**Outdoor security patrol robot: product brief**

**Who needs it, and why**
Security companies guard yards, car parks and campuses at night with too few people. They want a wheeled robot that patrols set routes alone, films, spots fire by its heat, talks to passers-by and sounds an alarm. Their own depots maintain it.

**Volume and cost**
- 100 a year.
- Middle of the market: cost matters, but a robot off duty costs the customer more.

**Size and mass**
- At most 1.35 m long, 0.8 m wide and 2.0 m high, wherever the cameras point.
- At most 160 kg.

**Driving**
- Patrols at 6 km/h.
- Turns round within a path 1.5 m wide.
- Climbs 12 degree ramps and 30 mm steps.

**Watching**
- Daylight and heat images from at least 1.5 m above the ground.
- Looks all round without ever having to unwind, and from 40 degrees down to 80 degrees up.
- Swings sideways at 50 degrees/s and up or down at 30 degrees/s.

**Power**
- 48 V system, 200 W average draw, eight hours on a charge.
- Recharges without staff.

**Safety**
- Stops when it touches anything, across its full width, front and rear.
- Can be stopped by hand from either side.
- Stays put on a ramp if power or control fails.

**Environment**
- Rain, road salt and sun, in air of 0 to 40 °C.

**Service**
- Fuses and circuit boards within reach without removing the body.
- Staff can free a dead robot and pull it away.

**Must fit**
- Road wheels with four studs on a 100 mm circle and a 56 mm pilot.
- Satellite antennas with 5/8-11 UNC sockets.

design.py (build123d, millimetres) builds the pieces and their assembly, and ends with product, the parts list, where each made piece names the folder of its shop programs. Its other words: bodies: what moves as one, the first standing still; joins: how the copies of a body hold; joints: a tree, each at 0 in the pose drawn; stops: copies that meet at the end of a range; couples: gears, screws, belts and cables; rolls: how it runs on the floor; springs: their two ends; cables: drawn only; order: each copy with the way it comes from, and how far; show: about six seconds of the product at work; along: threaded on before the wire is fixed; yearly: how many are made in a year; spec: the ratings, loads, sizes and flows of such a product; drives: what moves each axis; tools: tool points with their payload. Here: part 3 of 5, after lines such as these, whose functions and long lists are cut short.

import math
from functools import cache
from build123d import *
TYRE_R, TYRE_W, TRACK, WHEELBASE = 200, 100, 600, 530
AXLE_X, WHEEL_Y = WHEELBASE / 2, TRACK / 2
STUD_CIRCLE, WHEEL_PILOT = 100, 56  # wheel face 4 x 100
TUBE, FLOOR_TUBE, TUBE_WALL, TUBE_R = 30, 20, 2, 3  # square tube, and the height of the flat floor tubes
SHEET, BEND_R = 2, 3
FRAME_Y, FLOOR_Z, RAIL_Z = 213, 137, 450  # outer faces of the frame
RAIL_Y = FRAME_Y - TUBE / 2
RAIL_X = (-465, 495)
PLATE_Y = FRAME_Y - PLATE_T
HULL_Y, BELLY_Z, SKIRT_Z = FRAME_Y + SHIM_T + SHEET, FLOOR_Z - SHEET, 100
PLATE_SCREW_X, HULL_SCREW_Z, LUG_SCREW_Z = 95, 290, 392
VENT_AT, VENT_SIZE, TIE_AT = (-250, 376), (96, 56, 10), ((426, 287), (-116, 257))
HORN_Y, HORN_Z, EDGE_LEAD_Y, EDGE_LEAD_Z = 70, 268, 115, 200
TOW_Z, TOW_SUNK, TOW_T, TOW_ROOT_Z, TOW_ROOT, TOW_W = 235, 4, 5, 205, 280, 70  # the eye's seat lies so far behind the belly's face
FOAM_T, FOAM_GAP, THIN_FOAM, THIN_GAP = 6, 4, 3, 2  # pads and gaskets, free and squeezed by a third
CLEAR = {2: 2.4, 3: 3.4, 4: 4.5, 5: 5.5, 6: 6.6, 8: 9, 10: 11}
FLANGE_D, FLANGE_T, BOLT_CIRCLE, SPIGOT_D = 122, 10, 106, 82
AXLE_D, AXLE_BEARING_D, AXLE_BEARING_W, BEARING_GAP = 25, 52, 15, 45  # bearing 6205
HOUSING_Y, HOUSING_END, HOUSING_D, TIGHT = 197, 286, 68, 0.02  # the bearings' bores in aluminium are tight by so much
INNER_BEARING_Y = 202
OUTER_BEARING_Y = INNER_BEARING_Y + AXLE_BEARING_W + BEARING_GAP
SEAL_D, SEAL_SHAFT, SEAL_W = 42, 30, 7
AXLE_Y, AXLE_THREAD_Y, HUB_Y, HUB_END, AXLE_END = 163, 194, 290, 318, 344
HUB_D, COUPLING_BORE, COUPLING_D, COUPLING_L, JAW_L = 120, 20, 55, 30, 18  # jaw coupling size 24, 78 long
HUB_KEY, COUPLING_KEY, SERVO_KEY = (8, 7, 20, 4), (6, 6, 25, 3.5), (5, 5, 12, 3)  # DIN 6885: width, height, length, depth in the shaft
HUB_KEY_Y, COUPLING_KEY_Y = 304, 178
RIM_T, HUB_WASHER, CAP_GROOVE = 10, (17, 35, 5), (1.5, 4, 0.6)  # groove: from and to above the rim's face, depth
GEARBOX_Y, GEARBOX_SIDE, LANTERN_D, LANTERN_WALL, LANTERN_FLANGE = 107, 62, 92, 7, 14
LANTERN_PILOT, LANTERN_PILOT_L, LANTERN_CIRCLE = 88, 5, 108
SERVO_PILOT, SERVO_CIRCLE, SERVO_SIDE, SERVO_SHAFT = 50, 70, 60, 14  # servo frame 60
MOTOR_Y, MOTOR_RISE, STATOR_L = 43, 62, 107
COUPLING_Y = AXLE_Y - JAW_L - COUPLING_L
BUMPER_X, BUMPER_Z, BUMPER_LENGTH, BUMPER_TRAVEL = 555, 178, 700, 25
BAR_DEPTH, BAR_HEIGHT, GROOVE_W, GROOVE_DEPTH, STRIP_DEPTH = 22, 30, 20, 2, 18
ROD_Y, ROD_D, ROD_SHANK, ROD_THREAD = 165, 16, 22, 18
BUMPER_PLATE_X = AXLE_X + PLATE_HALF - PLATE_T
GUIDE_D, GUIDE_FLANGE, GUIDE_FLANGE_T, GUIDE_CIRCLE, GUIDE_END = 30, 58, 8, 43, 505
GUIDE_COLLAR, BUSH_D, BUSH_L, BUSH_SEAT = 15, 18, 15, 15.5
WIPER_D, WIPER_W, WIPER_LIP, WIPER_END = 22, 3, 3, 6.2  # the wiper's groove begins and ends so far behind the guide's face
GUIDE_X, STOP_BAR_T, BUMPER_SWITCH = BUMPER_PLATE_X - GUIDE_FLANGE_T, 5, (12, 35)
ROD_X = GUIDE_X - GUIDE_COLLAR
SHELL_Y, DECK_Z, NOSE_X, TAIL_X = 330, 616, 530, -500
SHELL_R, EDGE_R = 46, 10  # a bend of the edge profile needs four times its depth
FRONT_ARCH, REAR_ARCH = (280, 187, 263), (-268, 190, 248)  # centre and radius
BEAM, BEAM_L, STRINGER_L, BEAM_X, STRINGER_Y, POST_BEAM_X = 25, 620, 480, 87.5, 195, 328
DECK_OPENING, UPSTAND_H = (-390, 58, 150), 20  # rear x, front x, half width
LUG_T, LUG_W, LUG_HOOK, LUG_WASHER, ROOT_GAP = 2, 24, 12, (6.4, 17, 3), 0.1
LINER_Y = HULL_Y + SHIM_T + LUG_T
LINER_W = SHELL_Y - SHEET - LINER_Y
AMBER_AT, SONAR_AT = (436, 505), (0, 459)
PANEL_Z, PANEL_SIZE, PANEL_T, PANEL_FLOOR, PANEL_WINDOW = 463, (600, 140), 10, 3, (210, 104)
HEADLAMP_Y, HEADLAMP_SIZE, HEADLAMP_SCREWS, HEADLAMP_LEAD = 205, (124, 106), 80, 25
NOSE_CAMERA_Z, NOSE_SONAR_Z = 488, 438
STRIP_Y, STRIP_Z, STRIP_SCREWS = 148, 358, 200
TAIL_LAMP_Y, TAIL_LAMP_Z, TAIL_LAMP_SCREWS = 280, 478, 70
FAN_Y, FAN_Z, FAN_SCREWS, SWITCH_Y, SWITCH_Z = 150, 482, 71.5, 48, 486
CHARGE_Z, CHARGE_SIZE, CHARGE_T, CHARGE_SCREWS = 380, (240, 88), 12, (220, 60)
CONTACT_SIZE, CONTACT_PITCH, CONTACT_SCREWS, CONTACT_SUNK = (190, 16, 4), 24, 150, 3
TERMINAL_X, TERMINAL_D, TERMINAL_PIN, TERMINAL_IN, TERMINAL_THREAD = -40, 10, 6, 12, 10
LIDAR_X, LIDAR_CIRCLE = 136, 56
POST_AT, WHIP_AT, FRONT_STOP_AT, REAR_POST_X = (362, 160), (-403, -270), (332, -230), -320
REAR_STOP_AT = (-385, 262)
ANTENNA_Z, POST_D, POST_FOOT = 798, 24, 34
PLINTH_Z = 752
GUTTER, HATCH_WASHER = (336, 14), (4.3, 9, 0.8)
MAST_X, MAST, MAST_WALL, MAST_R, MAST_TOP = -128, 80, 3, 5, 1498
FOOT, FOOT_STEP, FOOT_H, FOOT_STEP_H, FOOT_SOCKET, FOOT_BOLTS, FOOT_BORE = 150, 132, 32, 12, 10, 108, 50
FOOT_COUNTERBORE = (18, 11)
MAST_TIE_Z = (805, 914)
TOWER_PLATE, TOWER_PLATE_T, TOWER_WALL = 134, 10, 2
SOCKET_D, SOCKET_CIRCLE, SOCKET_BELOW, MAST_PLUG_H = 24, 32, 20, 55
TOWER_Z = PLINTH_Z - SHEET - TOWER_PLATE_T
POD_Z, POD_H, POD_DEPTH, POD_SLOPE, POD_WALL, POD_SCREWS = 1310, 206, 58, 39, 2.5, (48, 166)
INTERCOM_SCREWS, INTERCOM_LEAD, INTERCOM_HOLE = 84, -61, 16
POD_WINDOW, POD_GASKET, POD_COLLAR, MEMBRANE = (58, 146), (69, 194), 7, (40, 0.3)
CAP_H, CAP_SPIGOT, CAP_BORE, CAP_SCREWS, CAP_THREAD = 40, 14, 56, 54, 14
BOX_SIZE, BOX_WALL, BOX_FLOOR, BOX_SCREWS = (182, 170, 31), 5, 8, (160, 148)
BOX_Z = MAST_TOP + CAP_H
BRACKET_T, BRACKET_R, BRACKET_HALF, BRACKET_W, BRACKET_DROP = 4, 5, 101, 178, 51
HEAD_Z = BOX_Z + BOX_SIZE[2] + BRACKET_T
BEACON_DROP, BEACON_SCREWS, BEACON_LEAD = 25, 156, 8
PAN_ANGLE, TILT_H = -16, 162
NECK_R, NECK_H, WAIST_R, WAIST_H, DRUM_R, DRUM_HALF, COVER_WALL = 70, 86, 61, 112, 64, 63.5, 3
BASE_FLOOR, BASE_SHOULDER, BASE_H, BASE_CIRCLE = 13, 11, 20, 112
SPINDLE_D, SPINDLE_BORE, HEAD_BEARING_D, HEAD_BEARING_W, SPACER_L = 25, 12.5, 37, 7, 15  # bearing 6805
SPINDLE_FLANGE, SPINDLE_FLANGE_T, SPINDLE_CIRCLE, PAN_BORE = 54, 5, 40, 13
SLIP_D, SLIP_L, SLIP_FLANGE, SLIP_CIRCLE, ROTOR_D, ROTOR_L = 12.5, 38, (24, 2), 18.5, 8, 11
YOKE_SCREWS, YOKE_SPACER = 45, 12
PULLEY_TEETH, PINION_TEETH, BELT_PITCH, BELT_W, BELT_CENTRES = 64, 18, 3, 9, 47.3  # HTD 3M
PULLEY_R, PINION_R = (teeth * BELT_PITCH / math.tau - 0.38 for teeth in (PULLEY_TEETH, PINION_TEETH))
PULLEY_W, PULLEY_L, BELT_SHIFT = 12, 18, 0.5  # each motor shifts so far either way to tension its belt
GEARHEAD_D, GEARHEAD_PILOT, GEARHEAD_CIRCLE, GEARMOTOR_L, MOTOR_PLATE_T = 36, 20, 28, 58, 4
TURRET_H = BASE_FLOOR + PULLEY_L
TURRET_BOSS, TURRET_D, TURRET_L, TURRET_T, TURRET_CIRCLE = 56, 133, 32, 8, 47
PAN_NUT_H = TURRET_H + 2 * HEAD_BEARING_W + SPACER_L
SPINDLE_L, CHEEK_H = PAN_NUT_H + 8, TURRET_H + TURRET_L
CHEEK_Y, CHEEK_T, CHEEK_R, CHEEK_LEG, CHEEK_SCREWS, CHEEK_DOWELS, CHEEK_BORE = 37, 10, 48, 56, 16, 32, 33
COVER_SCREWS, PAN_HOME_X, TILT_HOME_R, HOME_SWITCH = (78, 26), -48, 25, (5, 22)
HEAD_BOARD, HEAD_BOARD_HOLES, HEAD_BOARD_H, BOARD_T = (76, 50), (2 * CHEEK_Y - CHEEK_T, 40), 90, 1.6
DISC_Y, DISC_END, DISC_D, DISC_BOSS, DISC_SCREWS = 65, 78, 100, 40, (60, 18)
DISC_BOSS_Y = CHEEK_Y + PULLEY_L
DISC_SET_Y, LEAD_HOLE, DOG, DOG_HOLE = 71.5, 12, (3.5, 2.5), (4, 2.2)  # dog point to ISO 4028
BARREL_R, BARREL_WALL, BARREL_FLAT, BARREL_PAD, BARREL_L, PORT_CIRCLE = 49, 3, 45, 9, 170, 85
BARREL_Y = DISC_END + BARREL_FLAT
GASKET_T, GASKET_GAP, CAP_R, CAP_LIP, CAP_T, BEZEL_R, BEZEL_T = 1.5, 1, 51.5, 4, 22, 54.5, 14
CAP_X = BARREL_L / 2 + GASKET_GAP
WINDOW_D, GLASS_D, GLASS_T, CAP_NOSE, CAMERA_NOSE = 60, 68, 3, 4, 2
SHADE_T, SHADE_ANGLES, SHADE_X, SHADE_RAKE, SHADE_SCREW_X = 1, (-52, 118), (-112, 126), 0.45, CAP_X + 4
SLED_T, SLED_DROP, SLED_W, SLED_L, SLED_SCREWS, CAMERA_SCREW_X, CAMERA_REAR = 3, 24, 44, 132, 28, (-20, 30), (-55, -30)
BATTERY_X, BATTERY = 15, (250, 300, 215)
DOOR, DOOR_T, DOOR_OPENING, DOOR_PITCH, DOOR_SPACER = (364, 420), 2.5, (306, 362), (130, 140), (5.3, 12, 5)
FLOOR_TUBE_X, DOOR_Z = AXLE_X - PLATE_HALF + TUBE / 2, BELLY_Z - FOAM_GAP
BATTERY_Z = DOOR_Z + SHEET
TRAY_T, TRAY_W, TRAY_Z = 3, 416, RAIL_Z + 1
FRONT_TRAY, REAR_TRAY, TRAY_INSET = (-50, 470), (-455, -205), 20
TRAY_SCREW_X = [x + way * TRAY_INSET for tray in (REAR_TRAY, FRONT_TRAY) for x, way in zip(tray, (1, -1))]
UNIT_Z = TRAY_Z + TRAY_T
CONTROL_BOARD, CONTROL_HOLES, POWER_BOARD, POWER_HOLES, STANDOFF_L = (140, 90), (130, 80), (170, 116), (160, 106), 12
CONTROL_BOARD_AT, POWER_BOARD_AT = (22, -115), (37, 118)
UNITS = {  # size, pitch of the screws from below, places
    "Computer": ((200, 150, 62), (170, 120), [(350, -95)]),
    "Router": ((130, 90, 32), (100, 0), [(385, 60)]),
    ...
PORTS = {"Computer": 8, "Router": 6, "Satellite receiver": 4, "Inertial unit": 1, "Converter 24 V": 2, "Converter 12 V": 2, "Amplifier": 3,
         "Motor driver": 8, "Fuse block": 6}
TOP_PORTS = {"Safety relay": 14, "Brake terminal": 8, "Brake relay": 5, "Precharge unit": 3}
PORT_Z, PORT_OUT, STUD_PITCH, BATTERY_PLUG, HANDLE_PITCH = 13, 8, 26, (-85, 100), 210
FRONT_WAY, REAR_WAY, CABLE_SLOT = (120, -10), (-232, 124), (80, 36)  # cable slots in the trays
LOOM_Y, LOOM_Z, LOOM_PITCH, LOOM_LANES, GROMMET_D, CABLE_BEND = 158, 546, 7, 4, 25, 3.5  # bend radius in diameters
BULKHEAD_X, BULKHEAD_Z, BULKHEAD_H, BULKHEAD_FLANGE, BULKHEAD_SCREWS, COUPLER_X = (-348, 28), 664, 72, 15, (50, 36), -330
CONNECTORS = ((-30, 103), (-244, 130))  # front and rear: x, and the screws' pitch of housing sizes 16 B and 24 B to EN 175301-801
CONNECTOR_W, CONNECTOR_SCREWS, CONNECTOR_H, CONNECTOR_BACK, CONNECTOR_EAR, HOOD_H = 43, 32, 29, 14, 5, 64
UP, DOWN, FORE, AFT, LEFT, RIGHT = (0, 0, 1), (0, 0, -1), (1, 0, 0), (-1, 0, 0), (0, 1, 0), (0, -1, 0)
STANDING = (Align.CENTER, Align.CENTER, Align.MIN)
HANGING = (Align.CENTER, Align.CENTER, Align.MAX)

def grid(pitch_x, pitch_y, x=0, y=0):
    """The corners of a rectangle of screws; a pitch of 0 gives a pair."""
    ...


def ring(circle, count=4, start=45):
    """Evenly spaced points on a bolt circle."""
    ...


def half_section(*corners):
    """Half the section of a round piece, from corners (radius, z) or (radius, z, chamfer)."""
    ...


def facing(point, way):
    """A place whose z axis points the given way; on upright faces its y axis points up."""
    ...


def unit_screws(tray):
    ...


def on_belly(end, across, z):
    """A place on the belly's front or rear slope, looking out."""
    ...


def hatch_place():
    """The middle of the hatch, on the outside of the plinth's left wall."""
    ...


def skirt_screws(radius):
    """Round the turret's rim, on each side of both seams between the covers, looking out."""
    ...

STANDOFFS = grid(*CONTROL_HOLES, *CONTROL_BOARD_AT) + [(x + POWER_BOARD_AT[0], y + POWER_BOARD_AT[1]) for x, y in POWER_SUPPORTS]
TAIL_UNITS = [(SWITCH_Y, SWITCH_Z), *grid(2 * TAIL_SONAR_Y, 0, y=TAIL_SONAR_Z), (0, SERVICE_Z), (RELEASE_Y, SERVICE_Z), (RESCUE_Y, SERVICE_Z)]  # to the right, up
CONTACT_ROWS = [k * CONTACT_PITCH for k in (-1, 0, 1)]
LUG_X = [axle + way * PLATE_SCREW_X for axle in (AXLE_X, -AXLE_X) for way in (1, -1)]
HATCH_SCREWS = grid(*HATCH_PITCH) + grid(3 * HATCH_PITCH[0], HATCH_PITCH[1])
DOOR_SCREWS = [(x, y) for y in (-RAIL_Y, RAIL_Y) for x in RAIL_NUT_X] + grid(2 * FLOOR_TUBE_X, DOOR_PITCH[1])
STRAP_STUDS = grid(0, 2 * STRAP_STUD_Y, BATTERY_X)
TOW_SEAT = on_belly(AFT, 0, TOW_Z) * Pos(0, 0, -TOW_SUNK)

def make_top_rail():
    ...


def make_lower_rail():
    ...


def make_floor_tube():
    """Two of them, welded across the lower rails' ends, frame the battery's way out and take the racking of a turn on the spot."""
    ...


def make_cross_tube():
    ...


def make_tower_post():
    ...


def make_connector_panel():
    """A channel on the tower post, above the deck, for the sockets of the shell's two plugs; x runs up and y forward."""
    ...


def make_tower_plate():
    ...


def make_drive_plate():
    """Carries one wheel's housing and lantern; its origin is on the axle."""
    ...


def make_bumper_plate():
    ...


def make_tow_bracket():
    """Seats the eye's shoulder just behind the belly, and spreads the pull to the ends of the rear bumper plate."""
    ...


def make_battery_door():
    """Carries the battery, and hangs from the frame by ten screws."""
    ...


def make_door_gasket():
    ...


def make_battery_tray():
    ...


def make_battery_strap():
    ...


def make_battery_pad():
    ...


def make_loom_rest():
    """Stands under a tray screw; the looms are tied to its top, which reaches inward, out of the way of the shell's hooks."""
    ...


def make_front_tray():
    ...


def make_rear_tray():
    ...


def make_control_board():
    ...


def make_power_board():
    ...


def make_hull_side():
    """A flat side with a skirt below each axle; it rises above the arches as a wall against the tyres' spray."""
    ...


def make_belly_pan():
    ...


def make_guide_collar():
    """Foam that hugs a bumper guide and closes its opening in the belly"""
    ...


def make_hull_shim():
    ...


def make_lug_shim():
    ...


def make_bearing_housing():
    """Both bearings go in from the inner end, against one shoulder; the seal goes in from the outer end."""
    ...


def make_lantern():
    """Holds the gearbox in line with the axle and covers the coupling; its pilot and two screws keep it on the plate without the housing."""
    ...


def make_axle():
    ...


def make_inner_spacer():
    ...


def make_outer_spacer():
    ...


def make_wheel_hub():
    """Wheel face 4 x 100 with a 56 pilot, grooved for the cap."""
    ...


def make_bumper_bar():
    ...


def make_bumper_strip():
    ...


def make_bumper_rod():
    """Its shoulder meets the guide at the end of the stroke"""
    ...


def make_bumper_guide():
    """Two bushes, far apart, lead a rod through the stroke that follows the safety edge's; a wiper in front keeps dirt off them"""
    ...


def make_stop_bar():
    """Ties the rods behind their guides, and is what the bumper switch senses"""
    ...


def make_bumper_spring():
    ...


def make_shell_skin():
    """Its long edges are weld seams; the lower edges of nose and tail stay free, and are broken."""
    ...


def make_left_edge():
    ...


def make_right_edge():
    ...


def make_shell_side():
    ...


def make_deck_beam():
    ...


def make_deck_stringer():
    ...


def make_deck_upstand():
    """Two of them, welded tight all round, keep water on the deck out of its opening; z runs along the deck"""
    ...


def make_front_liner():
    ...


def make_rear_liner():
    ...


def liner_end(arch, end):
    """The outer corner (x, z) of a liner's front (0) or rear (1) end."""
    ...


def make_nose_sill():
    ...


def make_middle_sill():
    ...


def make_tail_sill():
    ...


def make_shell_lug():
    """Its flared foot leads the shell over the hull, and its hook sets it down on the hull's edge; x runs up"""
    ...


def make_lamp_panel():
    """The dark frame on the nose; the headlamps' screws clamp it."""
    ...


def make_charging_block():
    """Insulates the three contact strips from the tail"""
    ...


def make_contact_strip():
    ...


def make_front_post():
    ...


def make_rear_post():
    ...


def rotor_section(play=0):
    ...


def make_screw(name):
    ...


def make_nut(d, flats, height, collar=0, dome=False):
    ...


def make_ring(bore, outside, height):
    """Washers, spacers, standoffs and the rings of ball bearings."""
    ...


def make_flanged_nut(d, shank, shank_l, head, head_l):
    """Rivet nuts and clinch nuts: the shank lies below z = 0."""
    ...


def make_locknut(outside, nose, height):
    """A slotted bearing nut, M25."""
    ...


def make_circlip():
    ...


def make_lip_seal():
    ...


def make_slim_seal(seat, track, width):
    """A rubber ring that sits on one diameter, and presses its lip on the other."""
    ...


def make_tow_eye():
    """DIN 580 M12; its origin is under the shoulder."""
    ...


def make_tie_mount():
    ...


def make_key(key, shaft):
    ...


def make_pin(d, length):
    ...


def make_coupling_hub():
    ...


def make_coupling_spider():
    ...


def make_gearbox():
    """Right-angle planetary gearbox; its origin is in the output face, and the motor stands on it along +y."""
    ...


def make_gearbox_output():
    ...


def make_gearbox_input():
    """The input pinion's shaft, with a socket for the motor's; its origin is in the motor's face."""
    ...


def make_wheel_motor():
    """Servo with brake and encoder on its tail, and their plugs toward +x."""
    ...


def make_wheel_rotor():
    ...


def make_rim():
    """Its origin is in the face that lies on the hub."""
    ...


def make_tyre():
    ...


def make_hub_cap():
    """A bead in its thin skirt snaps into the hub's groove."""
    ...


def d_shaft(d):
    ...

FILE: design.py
def make_belt():
    lean = math.degrees(math.acos((PULLEY_R - PINION_R) / BELT_CENTRES))
    with BuildPart() as belt:
        with BuildSketch():
            for back, mode in ((1.3, Mode.ADD), (0, Mode.SUBTRACT)):
                with BuildLine():
                    large = CenterArc((0, 0), PULLEY_R + back, lean, 360 - 2 * lean)
                    small = CenterArc((BELT_CENTRES, 0), PINION_R + back, -lean, 2 * lean)
                    Line(large @ 1, small @ 0)
                    Line(small @ 1, large @ 0)
                make_face(mode=mode)
        extrude(amount=BELT_W)
    return belt.part


def make_gearmotor():
    """Gearhead, motor and encoder; its shaft points to -z."""
    with BuildPart() as motor:
        Cylinder(GEARHEAD_D / 2, 24, align=STANDING)
        Cylinder(GEARHEAD_D / 2 - 1, GEARMOTOR_L - 10, align=STANDING)
        Cylinder(GEARHEAD_D / 2 - 3, GEARMOTOR_L, align=STANDING)
        Cylinder(GEARHEAD_PILOT / 2, 2, align=HANGING)
        Hole(3.03, 14)
        with Locations(ring(GEARHEAD_CIRCLE)):
            Hole(1.5, 6)
    return motor.part


def make_gearmotor_shaft():
    with BuildPart() as shaft:
        with Locations((0, 0, -3)):
            Cylinder(3, 16.9, align=STANDING)
        extrude(d_shaft(5.95), -17.5)
    return shaft.part


def make_slip_ring():
    """The capsule's case; its origin is under the flange."""
    with BuildPart() as capsule:
        Cylinder(SLIP_D / 2, SLIP_L, align=HANGING)
        Cylinder(SLIP_FLANGE[0] / 2, SLIP_FLANGE[1], align=STANDING)
        Hole(ROTOR_D / 2 + 0.05, SLIP_L - 3)
        with Locations(ring(SLIP_CIRCLE, 3, 90)):
            Hole(CLEAR[2] / 2)
    return capsule.part


def make_slip_ring_rotor():
    with BuildPart() as rotor:
        with Locations((0, 0, SLIP_FLANGE[1])):
            Cylinder(ROTOR_D / 2, SLIP_L - 1.1, align=HANGING)
        extrude(rotor_section(), ROTOR_L)
    return rotor.part


# ================================================================ bought: electrical units
def make_battery():
    with BuildPart() as pack:
        Box(*BATTERY, align=STANDING)
        fillet(pack.edges().filter_by(Axis.Z), 6)
        with Locations((*BATTERY_PLUG, BATTERY[2])):
            Box(48, 38, 18, align=STANDING)  # plug for power, charging and CAN
        with BuildSketch(*[Plane.YZ.offset(x) for x, _ in grid(HANDLE_PITCH, 0)]):  # handles
            with Locations((0, BATTERY[2] + 5)):
                RectangleRounded(130, 56, 14)
            with Locations((0, BATTERY[2] + 2)):
                RectangleRounded(114, 46, 8, mode=Mode.SUBTRACT)
        extrude(amount=7, both=True)
    return pack.part


def port(name, k):
    """The mouth of a unit's k-th socket: in two rows on its top, or on its end toward the robot's middle."""
    (length, width, height), _, places = UNITS[name]
    if name in TOP_PORTS:
        row, column = divmod(k, columns := math.ceil(TOP_PORTS[name] / 2))
        return facing((((column + 0.5) / columns - 0.5) * length, (row - 0.5) * width / 2, height + PORT_OUT), UP)
    share, way = (k + 0.5) / PORTS[name] - 0.5, -math.copysign(1, places[0][0])
    return facing((way * (length / 2 + PORT_OUT), share * width, PORT_Z), (way, 0, 0))


def make_unit(name, fins=0):
    """A cased unit, screwed on from below."""
    (length, width, height), pitch, _ = UNITS[name]
    with BuildPart() as unit:
        Box(length, width, height, align=STANDING)
        fillet(unit.edges().filter_by(Axis.Z), 3)
        if fins:
            with Locations((0, 0, height)), GridLocations(0, width / (fins + 1), 1, fins):
                Box(length, width / (fins + 1) / 2, height / 2, mode=Mode.SUBTRACT)
        with Locations([port(name, k) for k in range((PORTS | TOP_PORTS)[name])]):
            Box(12, 12, 2 * PORT_OUT, align=HANGING)
        with Locations(grid(*pitch)):
            Hole(2, 9)
    return unit.part


def make_contactor():
    (length, width, height), pitch, _ = UNITS["Contactor"]
    with BuildPart() as contactor:
        Box(length, width, 12, align=STANDING)
        Cylinder(width / 2 - 1, height - 12, align=STANDING)
        with Locations(grid(0, STUD_PITCH)):
            Cylinder(4, height, align=STANDING)
        with Locations(grid(*pitch)):
            Hole(2, 9)
    return contactor.part


def make_lamp(size, radius, depth, edge, screws):
    """A sealed lamp with tapped holes in its back."""
    with BuildPart() as lamp:
        with BuildSketch():
            RectangleRounded(*size, radius)
        extrude(amount=depth)
        fillet(lamp.edges().group_by(Axis.Z)[-1], edge)
        with Locations(grid(*screws)):
            Hole(2, 9)
    return lamp.part


def make_panel_unit(*steps, thread=16):
    """A round unit with a threaded neck through the panel; its face is a stack of (diameter, height, edge radius)."""
    with BuildPart() as unit:
        Cylinder(thread / 2, 16, align=HANGING)
        for d, height, edge in steps:
            Cylinder(d / 2, height, align=STANDING)
            fillet(unit.edges().sort_by(Axis.Z)[-1], edge)
    return unit.part

def make_siren():
    with BuildPart() as horn:
        revolve(half_section((0, -16), (8, -16), (8, 0), (34, 0), (40, 8), (40, 28, 1), (36, 28), (24, 10), (14, 10), (12, 24, 3), (0, 26)), Axis.Z)
    return horn.part


def make_vent():
    """The dark hood in each rear arch; a membrane under it lets the body breathe."""
    length, height, depth = VENT_SIZE
    with BuildPart() as vent:
        Cylinder(8, 16, align=HANGING)
        with BuildSketch():
            RectangleRounded(length, height, 8)
        extrude(amount=depth)
        fillet(vent.edges().group_by(Axis.Z)[-1], 3)
        with BuildSketch(Plane.XY.offset(depth)):
            with GridLocations(0, 10, 1, 4):
                SlotOverall(length - 20, 4)
        extrude(amount=-4, mode=Mode.SUBTRACT)
    return vent.part


def make_mast_socket():
    with BuildPart() as socket:
        with Locations((0, 0, -SOCKET_BELOW)):
            Cylinder(SOCKET_D / 2, SOCKET_BELOW + 20, align=STANDING)
        Cylinder(SOCKET_CIRCLE / 2 + 4, 3, align=STANDING)
        with Locations(ring(SOCKET_CIRCLE)):
            Hole(CLEAR[3] / 2)
    return socket.part


def make_mast_plug():
    with BuildPart() as plug:
        revolve(half_section((SOCKET_D / 2, 10, 0.5), (16, 10, 1), (16, 28, 1), (14, 28), (14, MAST_PLUG_H, 2), (0, MAST_PLUG_H), (0, 20), (SOCKET_D / 2, 20)), Axis.Z)
    return plug.part


def make_shell_socket(pitch):
    """A panel housing with its modules; the plug's two screws go into the posts at its ends."""
    with BuildPart() as housing:
        for size, height in (((pitch + 10, CONNECTOR_W), CONNECTOR_EAR), ((pitch - 10, CONNECTOR_W), CONNECTOR_H), ((pitch + 10, 12), CONNECTOR_H),
                             ((pitch - 20, 34), -CONNECTOR_BACK)):
            with BuildSketch():
                RectangleRounded(*size, 4)
            extrude(amount=height)
        with Locations((0, 0, CONNECTOR_H)):
            Box(pitch - 20, 34, 15, align=HANGING, mode=Mode.SUBTRACT)
            with Locations(grid(pitch, 0)):
                Hole(2, 13)
        with Locations(grid(pitch, CONNECTOR_SCREWS)):
            Hole(CLEAR[4] / 2)
    return housing.part


def make_shell_plug(pitch):
    """A hood with its modules; the leads enter its lower side."""
    with BuildPart() as hood:
        for size, height in (((pitch - 10, CONNECTOR_W), HOOD_H), ((pitch + 10, 12), CONNECTOR_EAR), ((pitch - 20.4, 33.6), -14)):
            with BuildSketch():
                RectangleRounded(*size, 4)
            extrude(amount=height)
        fillet(hood.edges().group_by(Axis.Z)[-1], 3)
        chamfer(hood.edges().group_by(Axis.Z)[0], 1)
        with Locations(grid(pitch, 0)):
            Hole(CLEAR[4] / 2)
    return hood.part


def make_membrane():
    with BuildPart() as membrane:
        Cylinder(MEMBRANE[0] / 2, MEMBRANE[1], align=HANGING)
    return membrane.part


def make_desiccant():
    with BuildPart() as capsule:
        Cylinder(10, 14, align=HANGING)
    return capsule.part


def make_stop_button():
    with BuildPart() as button:
        revolve(half_section((0, -44), (11, -44), (11, 0), (15, 0), (15, 10), (10, 10), (10, 16), (20, 18), (20, 26, 3), (0, 30)), Axis.Z)
    return button.part


def make_isolator():
    with BuildPart() as switch:
        Cylinder(11, 44, align=HANGING)
        Cylinder(28, 8, align=STANDING)
        with BuildSketch():
            SlotOverall(50, 12, rotation=90)
        extrude(amount=26)
    return switch.part


def make_antenna():
    """Mushroom antenna with a 5/8-11 UNC socket."""
    with BuildPart() as dish:
        with BuildSketch(Plane.XZ):
            with BuildLine():
                Polyline((0, 40), (0, 18), (7.94, 18), (7.94, 0), (20, 0), (24, 6), (60, 12), (65, 16), (65, 20))
                Spline((65, 20), (48, 33), (0, 40), tangents=((0, 1), (-1, 0)))
            make_face()
        revolve(axis=Axis.Z)
    return dish.part


def make_lidar():
    """Base, core and cap; the window goes round the core."""
    with BuildPart() as lidar:
        revolve(half_section((0, 0), (43, 0), (43, 22, 1.5), (38, 22), (38, 80), (43, 80), (43, 92, 4), (0, 93)), Axis.Z)
        with Locations(ring(LIDAR_CIRCLE)):
            Hole(2, 9)
    return lidar.part


def make_beacon():
    """The warning lamp's bright frame."""
    with BuildPart() as frame:
        with BuildSketch():
            with Locations((0, 5)):
                RectangleRounded(186, 60, 6)
        extrude(amount=14)
        with Locations([(x, y, 14) for x, y in grid(BEACON_SCREWS, 0)]):
            CounterBoreHole(CLEAR[4] / 2, 4, 6)
    return frame.part


def make_beacon_lens():
    with BuildPart() as lens:
        with BuildSketch():
            with Locations((0, 5)):
                RectangleRounded(180, 56, 6)
        extrude(amount=16)
        fillet(lens.edges().group_by(Axis.Z)[-1], 4)
        with Locations(grid(BEACON_SCREWS, 0)):
            Hole(4)
    return lens.part


def make_fan():
    with BuildPart() as fan:
        with BuildSketch():
            RectangleRounded(80, 80, 4)
            Circle(38, mode=Mode.SUBTRACT)
        extrude(amount=25)
        Cylinder(16, 22, align=STANDING)
        with PolarLocations(27, 4):
            Box(24, 4, 3, align=STANDING)
        with Locations((0, 0, 13)), PolarLocations(25, 7):
            Box(22, 18, 1.5, rotation=(40, 0, 0))
        with Locations(grid(FAN_SCREWS, FAN_SCREWS)):
            Hole(2.15)
    return fan.part


def make_fan_filter():
    with BuildPart() as guard:
        with BuildSketch():
            RectangleRounded(84, 84, 5)
            with GridLocations(0, 9, 1, 7):
                SlotOverall(62, 5.5, mode=Mode.SUBTRACT)
        extrude(amount=8)
        with Locations(grid(FAN_SCREWS, FAN_SCREWS)):
            Hole(CLEAR[4] / 2)
    return guard.part


def make_sensor(d, length):
    """A threaded inductive switch that senses toward +z."""
    with BuildPart() as sensor:
        Cylinder(d / 2, length, align=HANGING)
        chamfer(sensor.edges().filter_by(GeomType.CIRCLE), 0.4)
    return sensor.part


def make_intercom():
    with BuildPart() as unit:
        with BuildSketch():
            RectangleRounded(56, INTERCOM_SCREWS + 16, 6)
        extrude(amount=5)
        Box(56, 68, 34, align=STANDING)
        Cylinder(22, POD_DEPTH - POD_WALL - 2, align=STANDING)
        with Locations(grid(0, INTERCOM_SCREWS)):
            Hole(CLEAR[3] / 2)
    return unit.part


def make_camera(rear, lens):
    """A camera block along x, with its lens up to the window."""
    with BuildPart() as camera:
        with Locations((rear, 0, 0)):
            Box(45 - rear, SLED_W, 2 * SLED_DROP, align=(Align.MIN, Align.CENTER, Align.CENTER))
        with BuildSketch(Plane.YZ.offset(45)):
            Circle(lens / 2)
        extrude(amount=CAP_X - 45)
        with Locations([(x, 0, -SLED_DROP) for x in CAMERA_SCREW_X]):
            Hole(2, 9)
    return camera.part


def make_grommet(hole, wall, bore):
    """Its groove takes a wall that lies below z = 0."""
    waist = hole / 2
    with BuildPart() as grommet:
        revolve(half_section((bore / 2, 2, 0.5), (waist + 2, 2, 0.5), (waist + 2, 0), (waist, 0), (waist, -wall), (waist + 0.7, -wall),
                             (waist - 0.7, -wall - 2.5), (bore / 2, -wall - 2.5, 0.3)), Axis.Z)
    return grommet.part


def make_slot_grommet():
    """Its groove takes a tray that lies above z = 0."""
    length, width = CABLE_SLOT
    with BuildPart() as grommet:
        for z, height, grow in ((-1.5, 1.5, 1.4), (0, TRAY_T, 0), (TRAY_T, 1.5, 5)):
            with BuildSketch(Plane.XY.offset(z)):
                SlotOverall(length + grow, width + grow, rotation=90)
                SlotOverall(length - 3, width - 3, rotation=90, mode=Mode.SUBTRACT)
            extrude(amount=height)
    return grommet.part


def make_lead_bush():
    with BuildPart() as bush:
        revolve(half_section((4.75, -6), (LEAD_HOLE / 2 - 0.05, -6, 0.5), (LEAD_HOLE / 2 - 0.05, 0), (7.5, 0), (7.5, 1.5), (4.75, 1.5, 0.7)), Axis.Z)
    return bush.part


def make_glass():
    with BuildPart() as glass:
        Cylinder(GLASS_D / 2, GLASS_T, align=STANDING)
    return glass.part


# ================================================================ places
SIDES, ENDS = (RIGHT, LEFT), (FORE, AFT)
CORNERS = [(f"{end} {side}", x, way) for end, x in (("front", AXLE_X), ("rear", -AXLE_X)) for side, way in zip(("right", "left"), SIDES)]
AXLES = [facing((x, 0, TYRE_R), way) for _, x, way in CORNERS]
MOTORS = [Location((x, way[1] * MOTOR_Y, TYRE_R + MOTOR_RISE), (0, 0, 90 * way[1])) for _, x, way in CORNERS]
BUMPERS = [facing((0, 0, BUMPER_Z), way) for way in ENDS]
RODS = [end * Pos(x, 0) for end in BUMPERS for x in (-ROD_Y, ROD_Y)]
FEELERS = [end * Location((0, 0, ROD_X + 2), (0, 180, 0)) for end in BUMPERS]
NOSE, TAIL = facing((NOSE_X, 0, 0), FORE), facing((TAIL_X, 0, 0), AFT)
DECK = Pos(0, 0, DECK_Z)
LUGS = [facing((x, way[1] * LINER_Y, LUG_SCREW_Z), way) for way in SIDES for x in LUG_X]
FLANKS = [[facing((x, way[1] * y, z), way) for way in SIDES] for (x, z), y in ((AMBER_AT, SHELL_Y), (SONAR_AT, SHELL_Y), (VENT_AT, HULL_Y))]
AMBERS, SONARS, VENTS = FLANKS
HORNS, EDGE_WAYS = [on_belly(FORE, way[1] * HORN_Y, HORN_Z) for way in SIDES], [on_belly(end, EDGE_LEAD_Y, EDGE_LEAD_Z) for end in ENDS]
HULL_TIES = [facing((x, way[1] * HULL_Y, z), way) for way in SIDES for x, z in TIE_AT]
MAST_TIES = [facing((MAST_X + MAST / 2, 0, z), FORE) for z in MAST_TIE_Z]
POWER_BUTTON, *TAIL_SONARS, DOCK_CAMERA, RELEASE, RESCUE = (TAIL * Pos(at) for at in TAIL_UNITS)
ISOLATOR, STOPS = TAIL * Pos(-SWITCH_Y, SWITCH_Z), [DECK * Pos(at) for at in (FRONT_STOP_AT, REAR_STOP_AT)]
TERMINALS = [TAIL * Pos(TERMINAL_X, CHARGE_Z + y) for y in CONTACT_ROWS]
HATCH_PLACE, MAST_SOCKET = hatch_place(), Pos(MAST_X, 0, PLINTH_Z - SHEET)
DOOR_HOLES = [facing((x, y, DOOR_Z), DOWN) for x, y in DOOR_SCREWS]
BULKHEAD = Location(Plane((0, -MAST / 2 - 1, BULKHEAD_Z), x_dir=UP, z_dir=LEFT))  # on the heads of the tower post's rivet nuts
SHELL_SOCKETS, COUPLER = [BULKHEAD * Location((0, x), -90) for x, _ in CONNECTORS], BULKHEAD * Pos(0, COUPLER_X)
POSTS = [DECK * Pos(POST_AT), Pos(REAR_POST_X, 0, PLINTH_Z)]
POD = facing((MAST_X + MAST / 2, 0, POD_Z), FORE)
BRACKET = Pos(MAST_X, 0, HEAD_Z)
BEACONS = [BRACKET * facing((way[0] * BRACKET_HALF, 0, -BEACON_DROP), way) for way in ENDS]
HEAD = BRACKET * Rot(0, 0, PAN_ANGLE)
TILT = HEAD * Pos(0, 0, TILT_H)
TRUNNIONS = [TILT * facing((0, 0, 0), way) for way in SIDES]
EYES = [TILT * Pos(0, way[1] * BARREL_Y, 0) for way in SIDES]  # video on the right, thermal on the left
BARRELS = [eye * facing((0, 0, 0), way) for eye, way in zip(EYES, (AFT, FORE))]
BEZELS, CAPS = ([eye * facing((way[0] * CAP_X, 0, 0), way) for eye in EYES] for way in ENDS)
TURNED = Rot(0, 180, 0)
GEARMOTORS = [HEAD * Pos(BELT_CENTRES, 0, TURRET_H), TRUNNIONS[0] * Pos(0, -BELT_CENTRES, CHEEK_Y - MOTOR_PLATE_T) * TURNED]
HOMES = [HEAD * Pos(PAN_HOME_X, 0, BASE_FLOOR + 1) * TURNED, TRUNNIONS[0] * Pos(0, TILT_HOME_R, DISC_BOSS_Y - PULLEY_W - 1)]
HEAD_BOARD_PLACE = HEAD * facing((-CHEEK_LEG / 2, 0, HEAD_BOARD_H), AFT)
UPRIGHT = Rot(90, 0, 0)


def spread(places, z=0, points=((0, 0),), turn=Location()):
    """At each place, one place for each point of a pattern, z along its axis."""
    return [place * Pos(x, y, z) * turn for place in places for x, y in points]


def copies(piece, places):
    return [place * piece for place in places]


SCREWS = {  # standard and size, places
    "Hull screw": ("ISO7380 M5x10", [facing((x, way[1] * HULL_Y, HULL_SCREW_Z), way) for way in SIDES for x in LUG_X]),
    "Shell screw": ("ISO7380 M6x20", spread(LUGS, LUG_WASHER[2])),
    "Tie screw": ("ISO7380 M4x8", HULL_TIES + MAST_TIES),
    "Lantern screw": ("ISO10642 M5x16", spread(AXLES, FRAME_Y, ring(LANTERN_CIRCLE, 2, 0))),
    "Guide screw": ("ISO10642 M5x16", spread(RODS, GUIDE_X, ring(GUIDE_CIRCLE, 3, 90), TURNED)),
    "Bar screw": ("ISO4762 M8x20", spread(RODS, BUMPER_X + 5)),
    "Stop screw": ("ISO7380 M8x20", spread(RODS, ROD_X - STOP_BAR_T, turn=TURNED)),
    "Gearbox screw": ("ISO4762 M5x16", spread(AXLES, GEARBOX_Y + LANTERN_WALL, ring(SERVO_CIRCLE))),
    "Motor screw": ("ISO4762 M5x20", spread(MOTORS, 8, ring(SERVO_CIRCLE))),
    "Housing bolt": ("ISO4762 M8x30", spread(AXLES, FRAME_Y + FLANGE_T, ring(BOLT_CIRCLE))),
    "Coupling screw": ("ISO4026 M6x12", [axle * facing((0, COUPLING_BORE / 2 + COUPLING_KEY[1] - COUPLING_KEY[3] + 12, y), LEFT) for axle in AXLES
                                         for y in (COUPLING_Y + COUPLING_L / 2 + 4, AXLE_Y + COUPLING_L / 2 - 4)]),
    "Wheel stud": ("ISO4017 M10x30", spread(AXLES, HUB_Y, ring(STUD_CIRCLE), TURNED)),
    "Door screw": ("ISO7380 M5x20", spread(DOOR_HOLES, DOOR_T)),
    "Panel screw": ("ISO7380 M5x12", spread([BULKHEAD], -SHEET, grid(*BULKHEAD_SCREWS[::-1], y=MAST_X), TURNED)),
    "Connector screw": ("ISO4762 M4x10", [at for place, (_, pitch) in zip(SHELL_SOCKETS, CONNECTORS) for at in spread([place], CONNECTOR_EAR, grid(pitch, CONNECTOR_SCREWS))]),
    "Plug screw": ("ISO4762 M4x16", [at for place, (_, pitch) in zip(SHELL_SOCKETS, CONNECTORS) for at in spread([place], CONNECTOR_H + CONNECTOR_EAR, grid(pitch, 0))]),
    "Tray screw": ("ISO7380 M5x16", [Pos(x, way[1] * RAIL_Y, UNIT_Z + SHEET) for x in TRAY_SCREW_X for way in SIDES]),
    "Rear unit screw": ("ISO7380 M4x10", spread([Location()], TRAY_Z, unit_screws(REAR_TRAY), TURNED)),
    "Front unit screw": ("ISO7380 M4x10", spread([Location()], TRAY_Z, unit_screws(FRONT_TRAY), TURNED)),
    "Board screw": ("ISO7380 M3x10", spread([Location()], TRAY_Z + STANDOFF_L + BOARD_T, STANDOFFS)),
    "Headlamp screw": ("ISO7380 M4x12", spread(spread([NOSE], 0, grid(2 * HEADLAMP_Y, 0, y=PANEL_Z)), -SHEET, grid(HEADLAMP_SCREWS, 0), TURNED)),
    "Light strip screw": ("ISO7380 M4x10", spread(spread([NOSE], 0, grid(2 * STRIP_Y, 0, y=STRIP_Z)), -SHEET, grid(STRIP_SCREWS, 0), TURNED)),
    "Tail lamp screw": ("ISO7380 M4x10", spread(spread([TAIL], 0, grid(2 * TAIL_LAMP_Y, 0, y=TAIL_LAMP_Z)), -SHEET, grid(0, TAIL_LAMP_SCREWS), TURNED)),
    "Fan screw": ("ISO7380 M4x40", spread(spread([TAIL], 0, grid(2 * FAN_Y, 0, y=FAN_Z)), 8, grid(FAN_SCREWS, FAN_SCREWS))),
    "Block screw": ("ISO7380 M4x12", spread([TAIL], -SHEET, grid(*CHARGE_SCREWS, y=CHARGE_Z), TURNED)),
    "Contact screw": ("ISO10642 M4x20", spread(spread([TAIL], 0, [(0, CHARGE_Z + y) for y in CONTACT_ROWS]),
                                               CHARGE_T - CONTACT_SUNK + CONTACT_SIZE[2], grid(CONTACT_SCREWS, 0))),
    "Terminal screw": ("ISO4762 M5x10", spread(TERMINALS, -TERMINAL_IN - 2.2, turn=TURNED)),
    "Hatch screw": ("ISO7380 M4x8", spread([HATCH_PLACE], FOAM_GAP + SHEET + HATCH_WASHER[2], HATCH_SCREWS)),
    "Socket screw": ("ISO4762 M3x10", spread([MAST_SOCKET], 3, ring(SOCKET_CIRCLE))),
    "Lidar screw": ("ISO7380 M4x10", spread([DECK * Pos(LIDAR_X, 0)], -SHEET, ring(LIDAR_CIRCLE), TURNED)),
    "Mast bolt": ("ISO4762 M10x35", spread([Pos(MAST_X, 0, PLINTH_Z)], FOOT_H - FOOT_COUNTERBORE[1], grid(FOOT_BOLTS, FOOT_BOLTS))),
    "Intercom screw": ("ISO4762 M3x8", spread([POD], 5, grid(0, INTERCOM_SCREWS))),
    "Housing screw": ("ISO4762 M3x8", spread([POD], 5, grid(*POD_SCREWS))),
    "Box screw": ("ISO4762 M6x20", spread([Pos(MAST_X, 0, BOX_Z)], BOX_FLOOR, grid(CAP_SCREWS, CAP_SCREWS))),
    "Bracket screw": ("ISO7380 M5x35", spread([BRACKET], 0, grid(*BOX_SCREWS))),
    "Beacon screw": ("ISO4762 M4x12", spread(BEACONS, 8, grid(BEACON_SCREWS, 0))),
    "Base screw": ("ISO4762 M6x16", spread([BRACKET], -BRACKET_T, ring(BASE_CIRCLE), TURNED)),
    "Pan shaft screw": ("ISO10642 M4x12", spread([BRACKET], 0, ring(SPINDLE_CIRCLE), TURNED)),
    "Slip ring screw": ("ISO4762 M2x6", spread([BRACKET], SPINDLE_L + SLIP_FLANGE[1], ring(SLIP_CIRCLE, 3, 90))),
    "Yoke screw": ("ISO7380 M3x20", spread([HEAD], CHEEK_H + YOKE_SPACER + SHEET, grid(YOKE_SCREWS, 0))),
    "Pulley screw": ("ISO4026 M4x10", [TRUNNIONS[0] * facing((0, -SPINDLE_D / 2 - 10, DISC_BOSS_Y - PULLEY_W / 2), RIGHT)]),
    "Retainer screw": ("ISO10642 M4x12", spread([HEAD], TURRET_H - MOTOR_PLATE_T, ring(TURRET_CIRCLE), TURNED)),
    "Gearmotor screw": ("ISO4762 M3x8", spread(GEARMOTORS, -MOTOR_PLATE_T, ring(GEARHEAD_CIRCLE), TURNED)),
    "Cheek screw": ("ISO4762 M5x16", spread([HEAD], CHEEK_H - TURRET_T, grid(CHEEK_SCREWS, 2 * CHEEK_Y - CHEEK_T), TURNED)),
    "Head board screw": ("ISO7380 M3x10", spread([HEAD_BOARD_PLACE], 4 + BOARD_T, grid(*HEAD_BOARD_HOLES))),
    "Cover screw": ("ISO4762 M4x12", spread(TRUNNIONS, CHEEK_Y + COVER_WALL, grid(*COVER_SCREWS))),
    "Skirt screw": ("ISO7380 M4x10", [HEAD * place for place in skirt_screws(NECK_R)]),
    "Flange screw": ("ISO10642 M4x20", spread(TRUNNIONS, DISC_Y, grid(*DISC_SCREWS), TURNED)),
    "Flange set screw": ("ISO4028 M5x12", [side * facing((0, DOG_HOLE[1] - SPINDLE_D / 2 - 12, DISC_SET_Y), RIGHT) for side in TRUNNIONS]),
    "Bezel screw": ("ISO4762 M3x16", spread(BEZELS, 9, ring(PORT_CIRCLE))),
    "Cap screw": ("ISO4762 M3x16", spread(CAPS, 9, ring(PORT_CIRCLE))),
    "Sled screw": ("ISO4762 M4x10", spread(CAPS, -SLED_T, grid(SLED_SCREWS, 0), TURNED)),
    "Camera screw": ("ISO7380 M4x10", spread(EYES, -SLED_DROP - SLED_T, [(x, 0) for x in CAMERA_SCREW_X], TURNED)),
    "Shade screw": ("ISO7380 M3x6", spread(EYES[:1], CAP_R + SHADE_T, grid(2 * SHADE_SCREW_X, 0)) + [EYES[1] * Pos(-SHADE_SCREW_X, 0, CAP_R)]),
}
PANEL_UNITS = [*VENTS, *AMBERS, *SONARS, NOSE * Pos(0, NOSE_SONAR_Z), NOSE * Pos(0, NOSE_CAMERA_Z), DECK * Pos(WHIP_AT), *POSTS, *HORNS,
               POWER_BUTTON, *TAIL_SONARS, DOCK_CAMERA, RELEASE, RESCUE, COUPLER]


def sills(arch, end):
    """The right one is the left one turned over."""
    y, z = LINER_Y + LINER_W / 2, liner_end(arch, end)[1]
    return [Location((0, -y, z + SHEET), (180, 0, 0)), Pos(0, y, z)]


def screws(name):
    size, places = SCREWS[name]
    return copies(make_screw(size), places)


def units(name, piece):
    return copies(piece, spread([Location()], UNIT_Z, UNITS[name][2]))


if __name__ == "__main__":
    tower = [MAST_X + way * (MAST + TUBE) / 2 for way in (-1, 1)]
    rail_z, floor_z, gearboxes = RAIL_Z - TUBE / 2, FLOOR_Z + TUBE / 2, spread(AXLES, GEARBOX_Y)
    wheel_bearings = [axle * Pos(0, 0, y) for axle in AXLES for y in (INNER_BEARING_Y, OUTER_BEARING_Y)]
    head_bearings = [HEAD * Pos(0, 0, h) for h in (TURRET_H, PAN_NUT_H - HEAD_BEARING_W)] + spread(TRUNNIONS, CHEEK_Y - HEAD_BEARING_W)
    beam_z = DECK_Z - SHEET - BEAM / 2
    stringers = [*(Location((BEAM_X - (BEAM + STRINGER_L) / 2, way[1] * STRINGER_Y, beam_z), (0, 0, 90)) for way in SIDES),
                 Pos(POST_BEAM_X, (BEAM_L - STRINGER_L) / 2, beam_z)]
    barrel_ends = [barrel * Pos(0, 0, z) for barrel in BARRELS for z in (-CAP_X, BARREL_L / 2)]
    bars = spread(BUMPERS, BUMPER_X, turn=Rot(0, -90, 0))
    pulley_faces = [BRACKET * Pos(0, 0, BASE_FLOOR), TRUNNIONS[0] * Pos(0, 0, DISC_BOSS_Y) * TURNED]
    rivet_nuts = [Pos(x, way[1] * RAIL_Y, RAIL_Z) for x in TRAY_SCREW_X for way in SIDES] + spread(SCREWS["Panel screw"][1], -SHEET - 1) + spread(DOOR_HOLES, DOOR_Z - FLOOR_Z)
    assembly = Compound(children=[
        *copies(make_top_rail(), [Pos(0, way[1] * RAIL_Y, rail_z) for way in SIDES]),  # Top rail
        *copies(make_lower_rail(), [Pos(0, way[1] * RAIL_Y, floor_z) for way in SIDES]),  # Lower rail
        *copies(make_cross_tube(), [Pos(x, 0, rail_z) for x in (RAIL_X[0] + TUBE / 2, *tower, RAIL_X[1] - TUBE / 2)]),  # Cross tube
        *copies(make_floor_tube(), spread([Location()], FLOOR_Z + FLOOR_TUBE / 2, grid(2 * FLOOR_TUBE_X, 0))),  # Floor tube
        *copies(make_drive_plate(), spread(AXLES, PLATE_Y)),  # Drive plate
        *copies(make_bumper_plate(), spread(BUMPERS, BUMPER_PLATE_X)),  # Bumper plate
        make_tow_bracket(),  # Tow bracket-1
        Pos(MAST_X, 0, RAIL_Z - TUBE) * make_tower_post(),  # Tower post-1
        Pos(MAST_X, 0, TOWER_Z) * make_tower_plate(),  # Tower plate-1
        *copies(make_grommet(GROMMET_D, TOWER_WALL, 19), [facing((MAST_X, way[1] * MAST / 2, LOOM_Z), way) for way in SIDES]),  # Grommet
        MAST_SOCKET * make_mast_socket(),  # Mast socket-1
        *screws("Socket screw"),  # Socket screw
        *copies(make_flanged_nut(5, 7, 11, 10, 1), rivet_nuts),  # Rivet nut
        BULKHEAD * make_connector_panel(),  # Connector panel-1
        *screws("Panel screw"),  # Panel screw
        *copies(make_flanged_nut(4, 5.4, 0.9, 7.9, 2), spread(SCREWS["Connector screw"][1], -CONNECTOR_EAR - SHEET, turn=TURNED)),  # Connector nut
        SHELL_SOCKETS[0] * make_shell_socket(CONNECTORS[0][1]),  # Front socket-1
        SHELL_SOCKETS[1] * make_shell_socket(CONNECTORS[1][1]),  # Rear socket-1
        SHELL_SOCKETS[0] * Pos(0, 0, CONNECTOR_H) * make_shell_plug(CONNECTORS[0][1]),  # Front plug-1
        SHELL_SOCKETS[1] * Pos(0, 0, CONNECTOR_H) * make_shell_plug(CONNECTORS[1][1]),  # Rear plug-1
        *screws("Connector screw"),  # Connector screw
        *screws("Plug screw"),  # Plug screw
        COUPLER * make_panel_unit((22, 4, 1), (14, 18, 1)),  # Antenna coupler-1
        *copies(make_hull_side(), [Pos(0, y, 0) * UPRIGHT for y in (SHEET - HULL_Y, HULL_Y)]),  # Hull side
        make_belly_pan(),  # Belly pan-1
        *copies(make_hull_shim(), spread(LUGS, FRAME_Y - LINER_Y)),  # Hull shim
        *screws("Hull screw"),  # Hull screw
        *copies(make_tie_mount(), spread(HULL_TIES, -SHEET, turn=TURNED) + spread(MAST_TIES, -MAST_WALL, turn=TURNED)),  # Tie mount
        *screws("Tie screw"),  # Tie screw
        *copies(make_vent(), VENTS),  # Vent
        *copies(make_grommet(8, SHEET, 3.2), EDGE_WAYS),  # Edge grommet
        *copies(make_guide_collar(), spread([on_belly(end, y, BUMPER_Z - 2) for end in ENDS for y in (-ROD_Y, ROD_Y)], -SHEET - THIN_FOAM)),  # Guide collar
        TOW_SEAT * make_tow_eye(),  # Tow eye-1
        TOW_SEAT * Pos(0, 0, -TOW_T) * TURNED * make_nut(12, 18, 10.8, 3.6),  # Tow nut-1
        HORNS[1] * make_siren(),  # Siren-1
        HORNS[0] * make_siren(),  # Loudspeaker-1

        *copies(make_bumper_guide(), spread(RODS, GUIDE_X)),  # Bumper guide
        *copies(make_ring(ROD_D, BUSH_D + 0.04, BUSH_L), [rod * Pos(0, 0, x) for rod in RODS for x in (ROD_X + BUSH_SEAT - BUSH_L, GUIDE_END - WIPER_END - BUSH_SEAT)]),  # Guide bush
        *copies(make_slim_seal(WIPER_D + 0.2, ROD_D, WIPER_W), spread(RODS, GUIDE_END - WIPER_LIP, turn=TURNED)),  # Rod wiper
        *screws("Guide screw"),  # Guide screw
        *copies(make_sensor(*BUMPER_SWITCH), FEELERS),  # Bumper switch
        *copies(make_nut(12, 18, 6), spread(BUMPERS, BUMPER_PLATE_X, turn=TURNED)),  # Switch nut
        *copies(make_bumper_rod(), spread(RODS, ROD_X)),  # Bumper rod
        *copies(make_bumper_spring(), spread(RODS, GUIDE_END)),  # Bumper spring
        *copies(make_bumper_bar(), bars),  # Bumper bar
        *copies(make_bumper_strip(), [bar * Pos(BAR_DEPTH, 0) for bar in bars]),  # Bumper strip
        *copies(make_grommet(8, 5, 3.2), spread(BUMPERS, BUMPER_X, [(EDGE_LEAD_Y, 0)], TURNED)),  # Bar grommet
        *copies(make_stop_bar(), spread(BUMPERS, ROD_X - STOP_BAR_T)),  # Stop bar
        *screws("Bar screw"),  # Bar screw
        *screws("Stop screw"),  # Stop screw

        *copies(make_lantern(), gearboxes),  # Lantern
        *screws("Lantern screw"),  # Lantern screw
        *copies(make_gearbox(), gearboxes),  # Gearbox
        *copies(make_gearbox_output(), gearboxes),  # Gearbox output
        *copies(make_gearbox_input(), MOTORS),  # Gearbox input
        *copies(make_wheel_motor(), MOTORS),  # Wheel motor

        *copies(make_wheel_rotor(), MOTORS),  # Wheel rotor
        *screws("Gearbox screw"),  # Gearbox screw
        *screws("Motor screw"),  # Motor screw
        *copies(make_coupling_hub(), [axle * place for axle in AXLES for place in (Pos(0, 0, COUPLING_Y), Pos(0, 0, AXLE_Y + COUPLING_L) * TURNED)]),  # Coupling hub
        *copies(make_coupling_spider(), spread(AXLES, AXLE_Y - JAW_L)),  # Coupling spider
        *screws("Coupling screw"),  # Coupling screw
        *copies(make_bearing_housing(), spread(AXLES, HOUSING_Y)),  # Bearing housing
        *screws("Housing bolt"),  # Housing bolt
        *copies(make_ring(34.2, AXLE_BEARING_D, AXLE_BEARING_W), wheel_bearings),  # Axle bearing outer
        *copies(make_ring(AXLE_D, 33.6, AXLE_BEARING_W), wheel_bearings),  # Axle bearing inner
        *copies(make_outer_spacer(), spread(AXLES, INNER_BEARING_Y + AXLE_BEARING_W)),  # Outer spacer
        *copies(make_inner_spacer(), spread(AXLES, INNER_BEARING_Y + AXLE_BEARING_W)),  # Inner spacer
        *copies(make_circlip(), spread(AXLES, INNER_BEARING_Y - 2)),  # Circlip
        *copies(make_lip_seal(), spread(AXLES, HOUSING_END - SEAL_W)),  # Lip seal
        *copies(make_axle(), spread(AXLES, AXLE_Y)),  # Axle
        *copies(make_locknut(38, 32, 7), spread(AXLES, INNER_BEARING_Y, turn=TURNED)),  # Axle locknut
        *copies(make_key(COUPLING_KEY, COUPLING_BORE), spread(AXLES, COUPLING_KEY_Y)),  # Coupling key
        *copies(make_key(HUB_KEY, AXLE_D), spread(AXLES, HUB_KEY_Y)),  # Hub key
        *copies(make_wheel_hub(), spread(AXLES, HUB_Y)),  # Wheel hub
        *screws("Wheel stud"),  # Wheel stud
        *copies(make_ring(*HUB_WASHER), spread(AXLES, HUB_END)),  # Hub washer
        *copies(make_nut(16, 24, 14.8, 4.8), spread(AXLES, HUB_END + HUB_WASHER[2])),  # Hub nut
        *copies(make_rim(), spread(AXLES, WHEEL_Y)),  # Rim
        *copies(make_tyre(), spread(AXLES, WHEEL_Y)),  # Tyre
        *copies(make_nut(10, 16, 8, 12, dome=True), spread(AXLES, WHEEL_Y + RIM_T, ring(STUD_CIRCLE))),  # Wheel nut
        *copies(make_hub_cap(), spread(AXLES, WHEEL_Y + RIM_T)),  # Hub cap

        Pos(0, 0, DOOR_Z - DOOR_T) * make_battery_door(),  # Battery door-1
        Pos(0, 0, DOOR_Z + (FOAM_GAP - FOAM_T) / 2) * make_door_gasket(),  # Door gasket-1
        *copies(make_ring(*DOOR_SPACER), spread(DOOR_HOLES, turn=TURNED)),  # Door spacer
        *screws("Door screw"),  # Door screw
        *copies(make_pin(6, 16), spread([Location()], DOOR_Z - DOOR_T, STRAP_STUDS)),  # Strap stud
        Pos(BATTERY_X, 0, DOOR_Z) * make_battery_tray(),  # Battery tray-1
        Pos(BATTERY_X, 0, BATTERY_Z) * make_battery(),  # Battery-1
        Pos(BATTERY_X, 0, BATTERY_Z + BATTERY[2] + FOAM_GAP - FOAM_T) * make_battery_pad(),  # Battery pad-1
        Location((BATTERY_X, 0, BATTERY_Z), (0, 0, 90)) * make_battery_strap(),  # Battery strap-1
        *copies(make_nut(6, 10, 5.2, 1.8), spread([Location()], BATTERY_Z + SHEET, STRAP_STUDS)),  # Strap nut
        Pos(0, 0, TRAY_Z) * make_rear_tray(),  # Rear tray-1
        Pos(0, 0, TRAY_Z) * make_front_tray(),  # Front tray-1
        *copies(make_slot_grommet(), spread([Location()], TRAY_Z, [FRONT_WAY, *grid(0, 2 * REAR_WAY[1], REAR_WAY[0])])),  # Slot grommet
        *copies(make_loom_rest(), [Location((x, way[1] * RAIL_Y, UNIT_Z), -90 * way[1]) for x in TRAY_SCREW_X for way in SIDES]),  # Loom rest
        *screws("Tray screw"),  # Tray screw
        *units("Motor driver", make_unit("Motor driver", 9)),  # Motor driver
        *units("Contactor", make_contactor()),  # Contactor
        *units("Safety relay", make_unit("Safety relay")),  # Safety relay
        *units("Precharge unit", make_unit("Precharge unit")),  # Precharge unit
        *units("Brake terminal", make_unit("Brake terminal")),  # Brake terminal
        *units("Brake relay", make_unit("Brake relay")),  # Brake relay
        *units("Amplifier", make_unit("Amplifier", 5)),  # Amplifier
        *units("Fuse block", make_unit("Fuse block")),  # Fuse block
        *units("Computer", make_unit("Computer", 14)),  # Computer
        *units("Router", make_unit("Router")),  # Router
        *units("Satellite receiver", make_unit("Satellite receiver")),  # Satellite receiver
        *units("Inertial unit", make_unit("Inertial unit")),  # Inertial unit
        *units("Converter 24 V", make_unit("Converter 24 V", 7)),  # Converter 24 V
        *units("Converter 12 V", make_unit("Converter 12 V", 7)),  # Converter 12 V
        *screws("Rear unit screw"),  # Rear unit screw
        *screws("Front unit screw"),  # Front unit screw
        *copies(make_ring(3, 4.2, STANDOFF_L), spread([Location()], TRAY_Z, STANDOFFS)),  # Standoff
        Pos(*CONTROL_BOARD_AT, TRAY_Z + STANDOFF_L) * make_control_board(),  # Control board-1
        Pos(*POWER_BOARD_AT, TRAY_Z + STANDOFF_L) * make_power_board(),  # Power board-1
        *screws("Board screw"),  # Board screw

        make_shell_skin(),  # Shell skin-1
        Pos(0, EDGE_R - SHELL_Y, 0) * make_right_edge(),  # Right edge-1
        Pos(0, SHELL_Y - EDGE_R, 0) * make_left_edge(),  # Left edge-1
        *copies(make_shell_side(), [Pos(0, y, 0) * UPRIGHT for y in (SHEET - SHELL_Y, SHELL_Y)]),  # Shell side
        Pos(BEAM_X, 0, beam_z) * make_deck_beam(),  # Deck beam-1
        *copies(make_deck_stringer(), stringers),  # Deck stringer
        *copies(make_deck_upstand(), [facing((sum(DECK_OPENING[:2]) / 2, 0, DECK_Z), way) for way in ENDS]),  # Deck upstand
        *copies(make_front_liner(), [Pos(FRONT_ARCH[0], way[1] * (LINER_Y + LINER_W / 2), FRONT_ARCH[1]) * UPRIGHT for way in SIDES]),  # Front liner
        *copies(make_rear_liner(), [Pos(REAR_ARCH[0], way[1] * (LINER_Y + LINER_W / 2), REAR_ARCH[1]) * UPRIGHT for way in SIDES]),  # Rear liner
        *copies(make_nose_sill(), sills(FRONT_ARCH, 0)),  # Nose sill
        *copies(make_middle_sill(), sills(FRONT_ARCH, 1)),  # Middle sill
        *copies(make_tail_sill(), sills(REAR_ARCH, 1)),  # Tail sill
        *copies(make_shell_lug(), spread(LUGS, -LUG_T, turn=Rot(0, 0, 90))),  # Shell lug
        *copies(make_lug_shim(), spread(LUGS, HULL_Y - LINER_Y)),  # Lug shim
        *copies(make_ring(*LUG_WASHER), LUGS),  # Shell washer
        *screws("Shell screw"),  # Shell screw
        NOSE * Pos(0, PANEL_Z) * make_lamp_panel(),  # Lamp panel-1
        *copies(make_lamp(HEADLAMP_SIZE, 20, 20, 8, (HEADLAMP_SCREWS, 0)), spread([NOSE], PANEL_FLOOR, grid(2 * HEADLAMP_Y, 0, y=PANEL_Z))),  # Headlamp
        *screws("Headlamp screw"),  # Headlamp screw
        *copies(make_lamp((280, 18), 6, 11, 3, (STRIP_SCREWS, 0)), spread([NOSE], 0, grid(2 * STRIP_Y, 0, y=STRIP_Z))),  # Light strip
        *screws("Light strip screw"),  # Light strip screw
        *copies(make_lamp((66, 124), 30, 44, 26, (0, TAIL_LAMP_SCREWS)), spread([TAIL], 0, grid(2 * TAIL_LAMP_Y, 0, y=TAIL_LAMP_Z))),  # Tail lamp
        *screws("Tail lamp screw"),  # Tail lamp screw
        *copies(make_panel_unit((56, 13, 9)), AMBERS),  # Side lamp
        *copies(make_panel_unit((32, 4, 2), (18, 6, 1)), [*SONARS, NOSE * Pos(0, NOSE_SONAR_Z), *TAIL_SONARS]),  # Sonar
        *copies(make_panel_unit((26, 8, 2), (14, 10, 1)), [NOSE * Pos(0, NOSE_CAMERA_Z), DOCK_CAMERA]),  # Driving camera
        DECK * Pos(WHIP_AT) * make_panel_unit((24, 36, 6), (9, 100, 3)),  # Whip antenna-1
        POWER_BUTTON * make_panel_unit((34, 9, 3), (22, 15, 3)),  # Power button-1
        RELEASE * make_panel_unit((28, 5, 2), (18, 11, 2)),  # Release switch-1
        RESCUE * make_panel_unit((24, 4, 1), (20, 14, 3)),  # Rescue socket-1
        POSTS[0] * make_front_post(),  # Front post-1
        POSTS[1] * make_rear_post(),  # Rear post-1
        *copies(make_nut(16, 24, 8), spread(PANEL_UNITS, -SHEET, turn=TURNED)),  # Panel nut
        *copies(make_antenna(), [Pos(*POST_AT, ANTENNA_Z), Pos(REAR_POST_X, 0, ANTENNA_Z)]),  # Satellite antenna
        DECK * Pos(LIDAR_X, 0) * make_lidar(),  # Lidar-1
        DECK * Pos(LIDAR_X, 0, 22) * make_ring(76, 84, 58),  # Lidar window-1
        *screws("Lidar screw"),  # Lidar screw
        *copies(make_stop_button(), STOPS),  # Stop button
        ISOLATOR * make_isolator(),  # Isolator-1
        *copies(make_nut(22, 27, 6), spread([ISOLATOR, *STOPS], -SHEET, turn=TURNED)),  # Switch ring
        *copies(make_fan(), spread([TAIL], -SHEET, grid(2 * FAN_Y, 0, y=FAN_Z), TURNED)),  # Fan
        *copies(make_fan_filter(), spread([TAIL], 0, grid(2 * FAN_Y, 0, y=FAN_Z))),  # Fan filter
        *screws("Fan screw"),  # Fan screw
        *copies(make_nut(4, 7, 3.2), spread(SCREWS["Fan screw"][1], -8 - SHEET - 25, turn=TURNED)),  # Fan nut
        TAIL * Pos(0, CHARGE_Z) * make_charging_block(),  # Charging block-1
        *copies(make_contact_strip(), spread([TAIL], CHARGE_T - CONTACT_SUNK, [(0, CHARGE_Z + y) for y in CONTACT_ROWS])),  # Contact strip
        *screws("Contact screw"),  # Contact screw
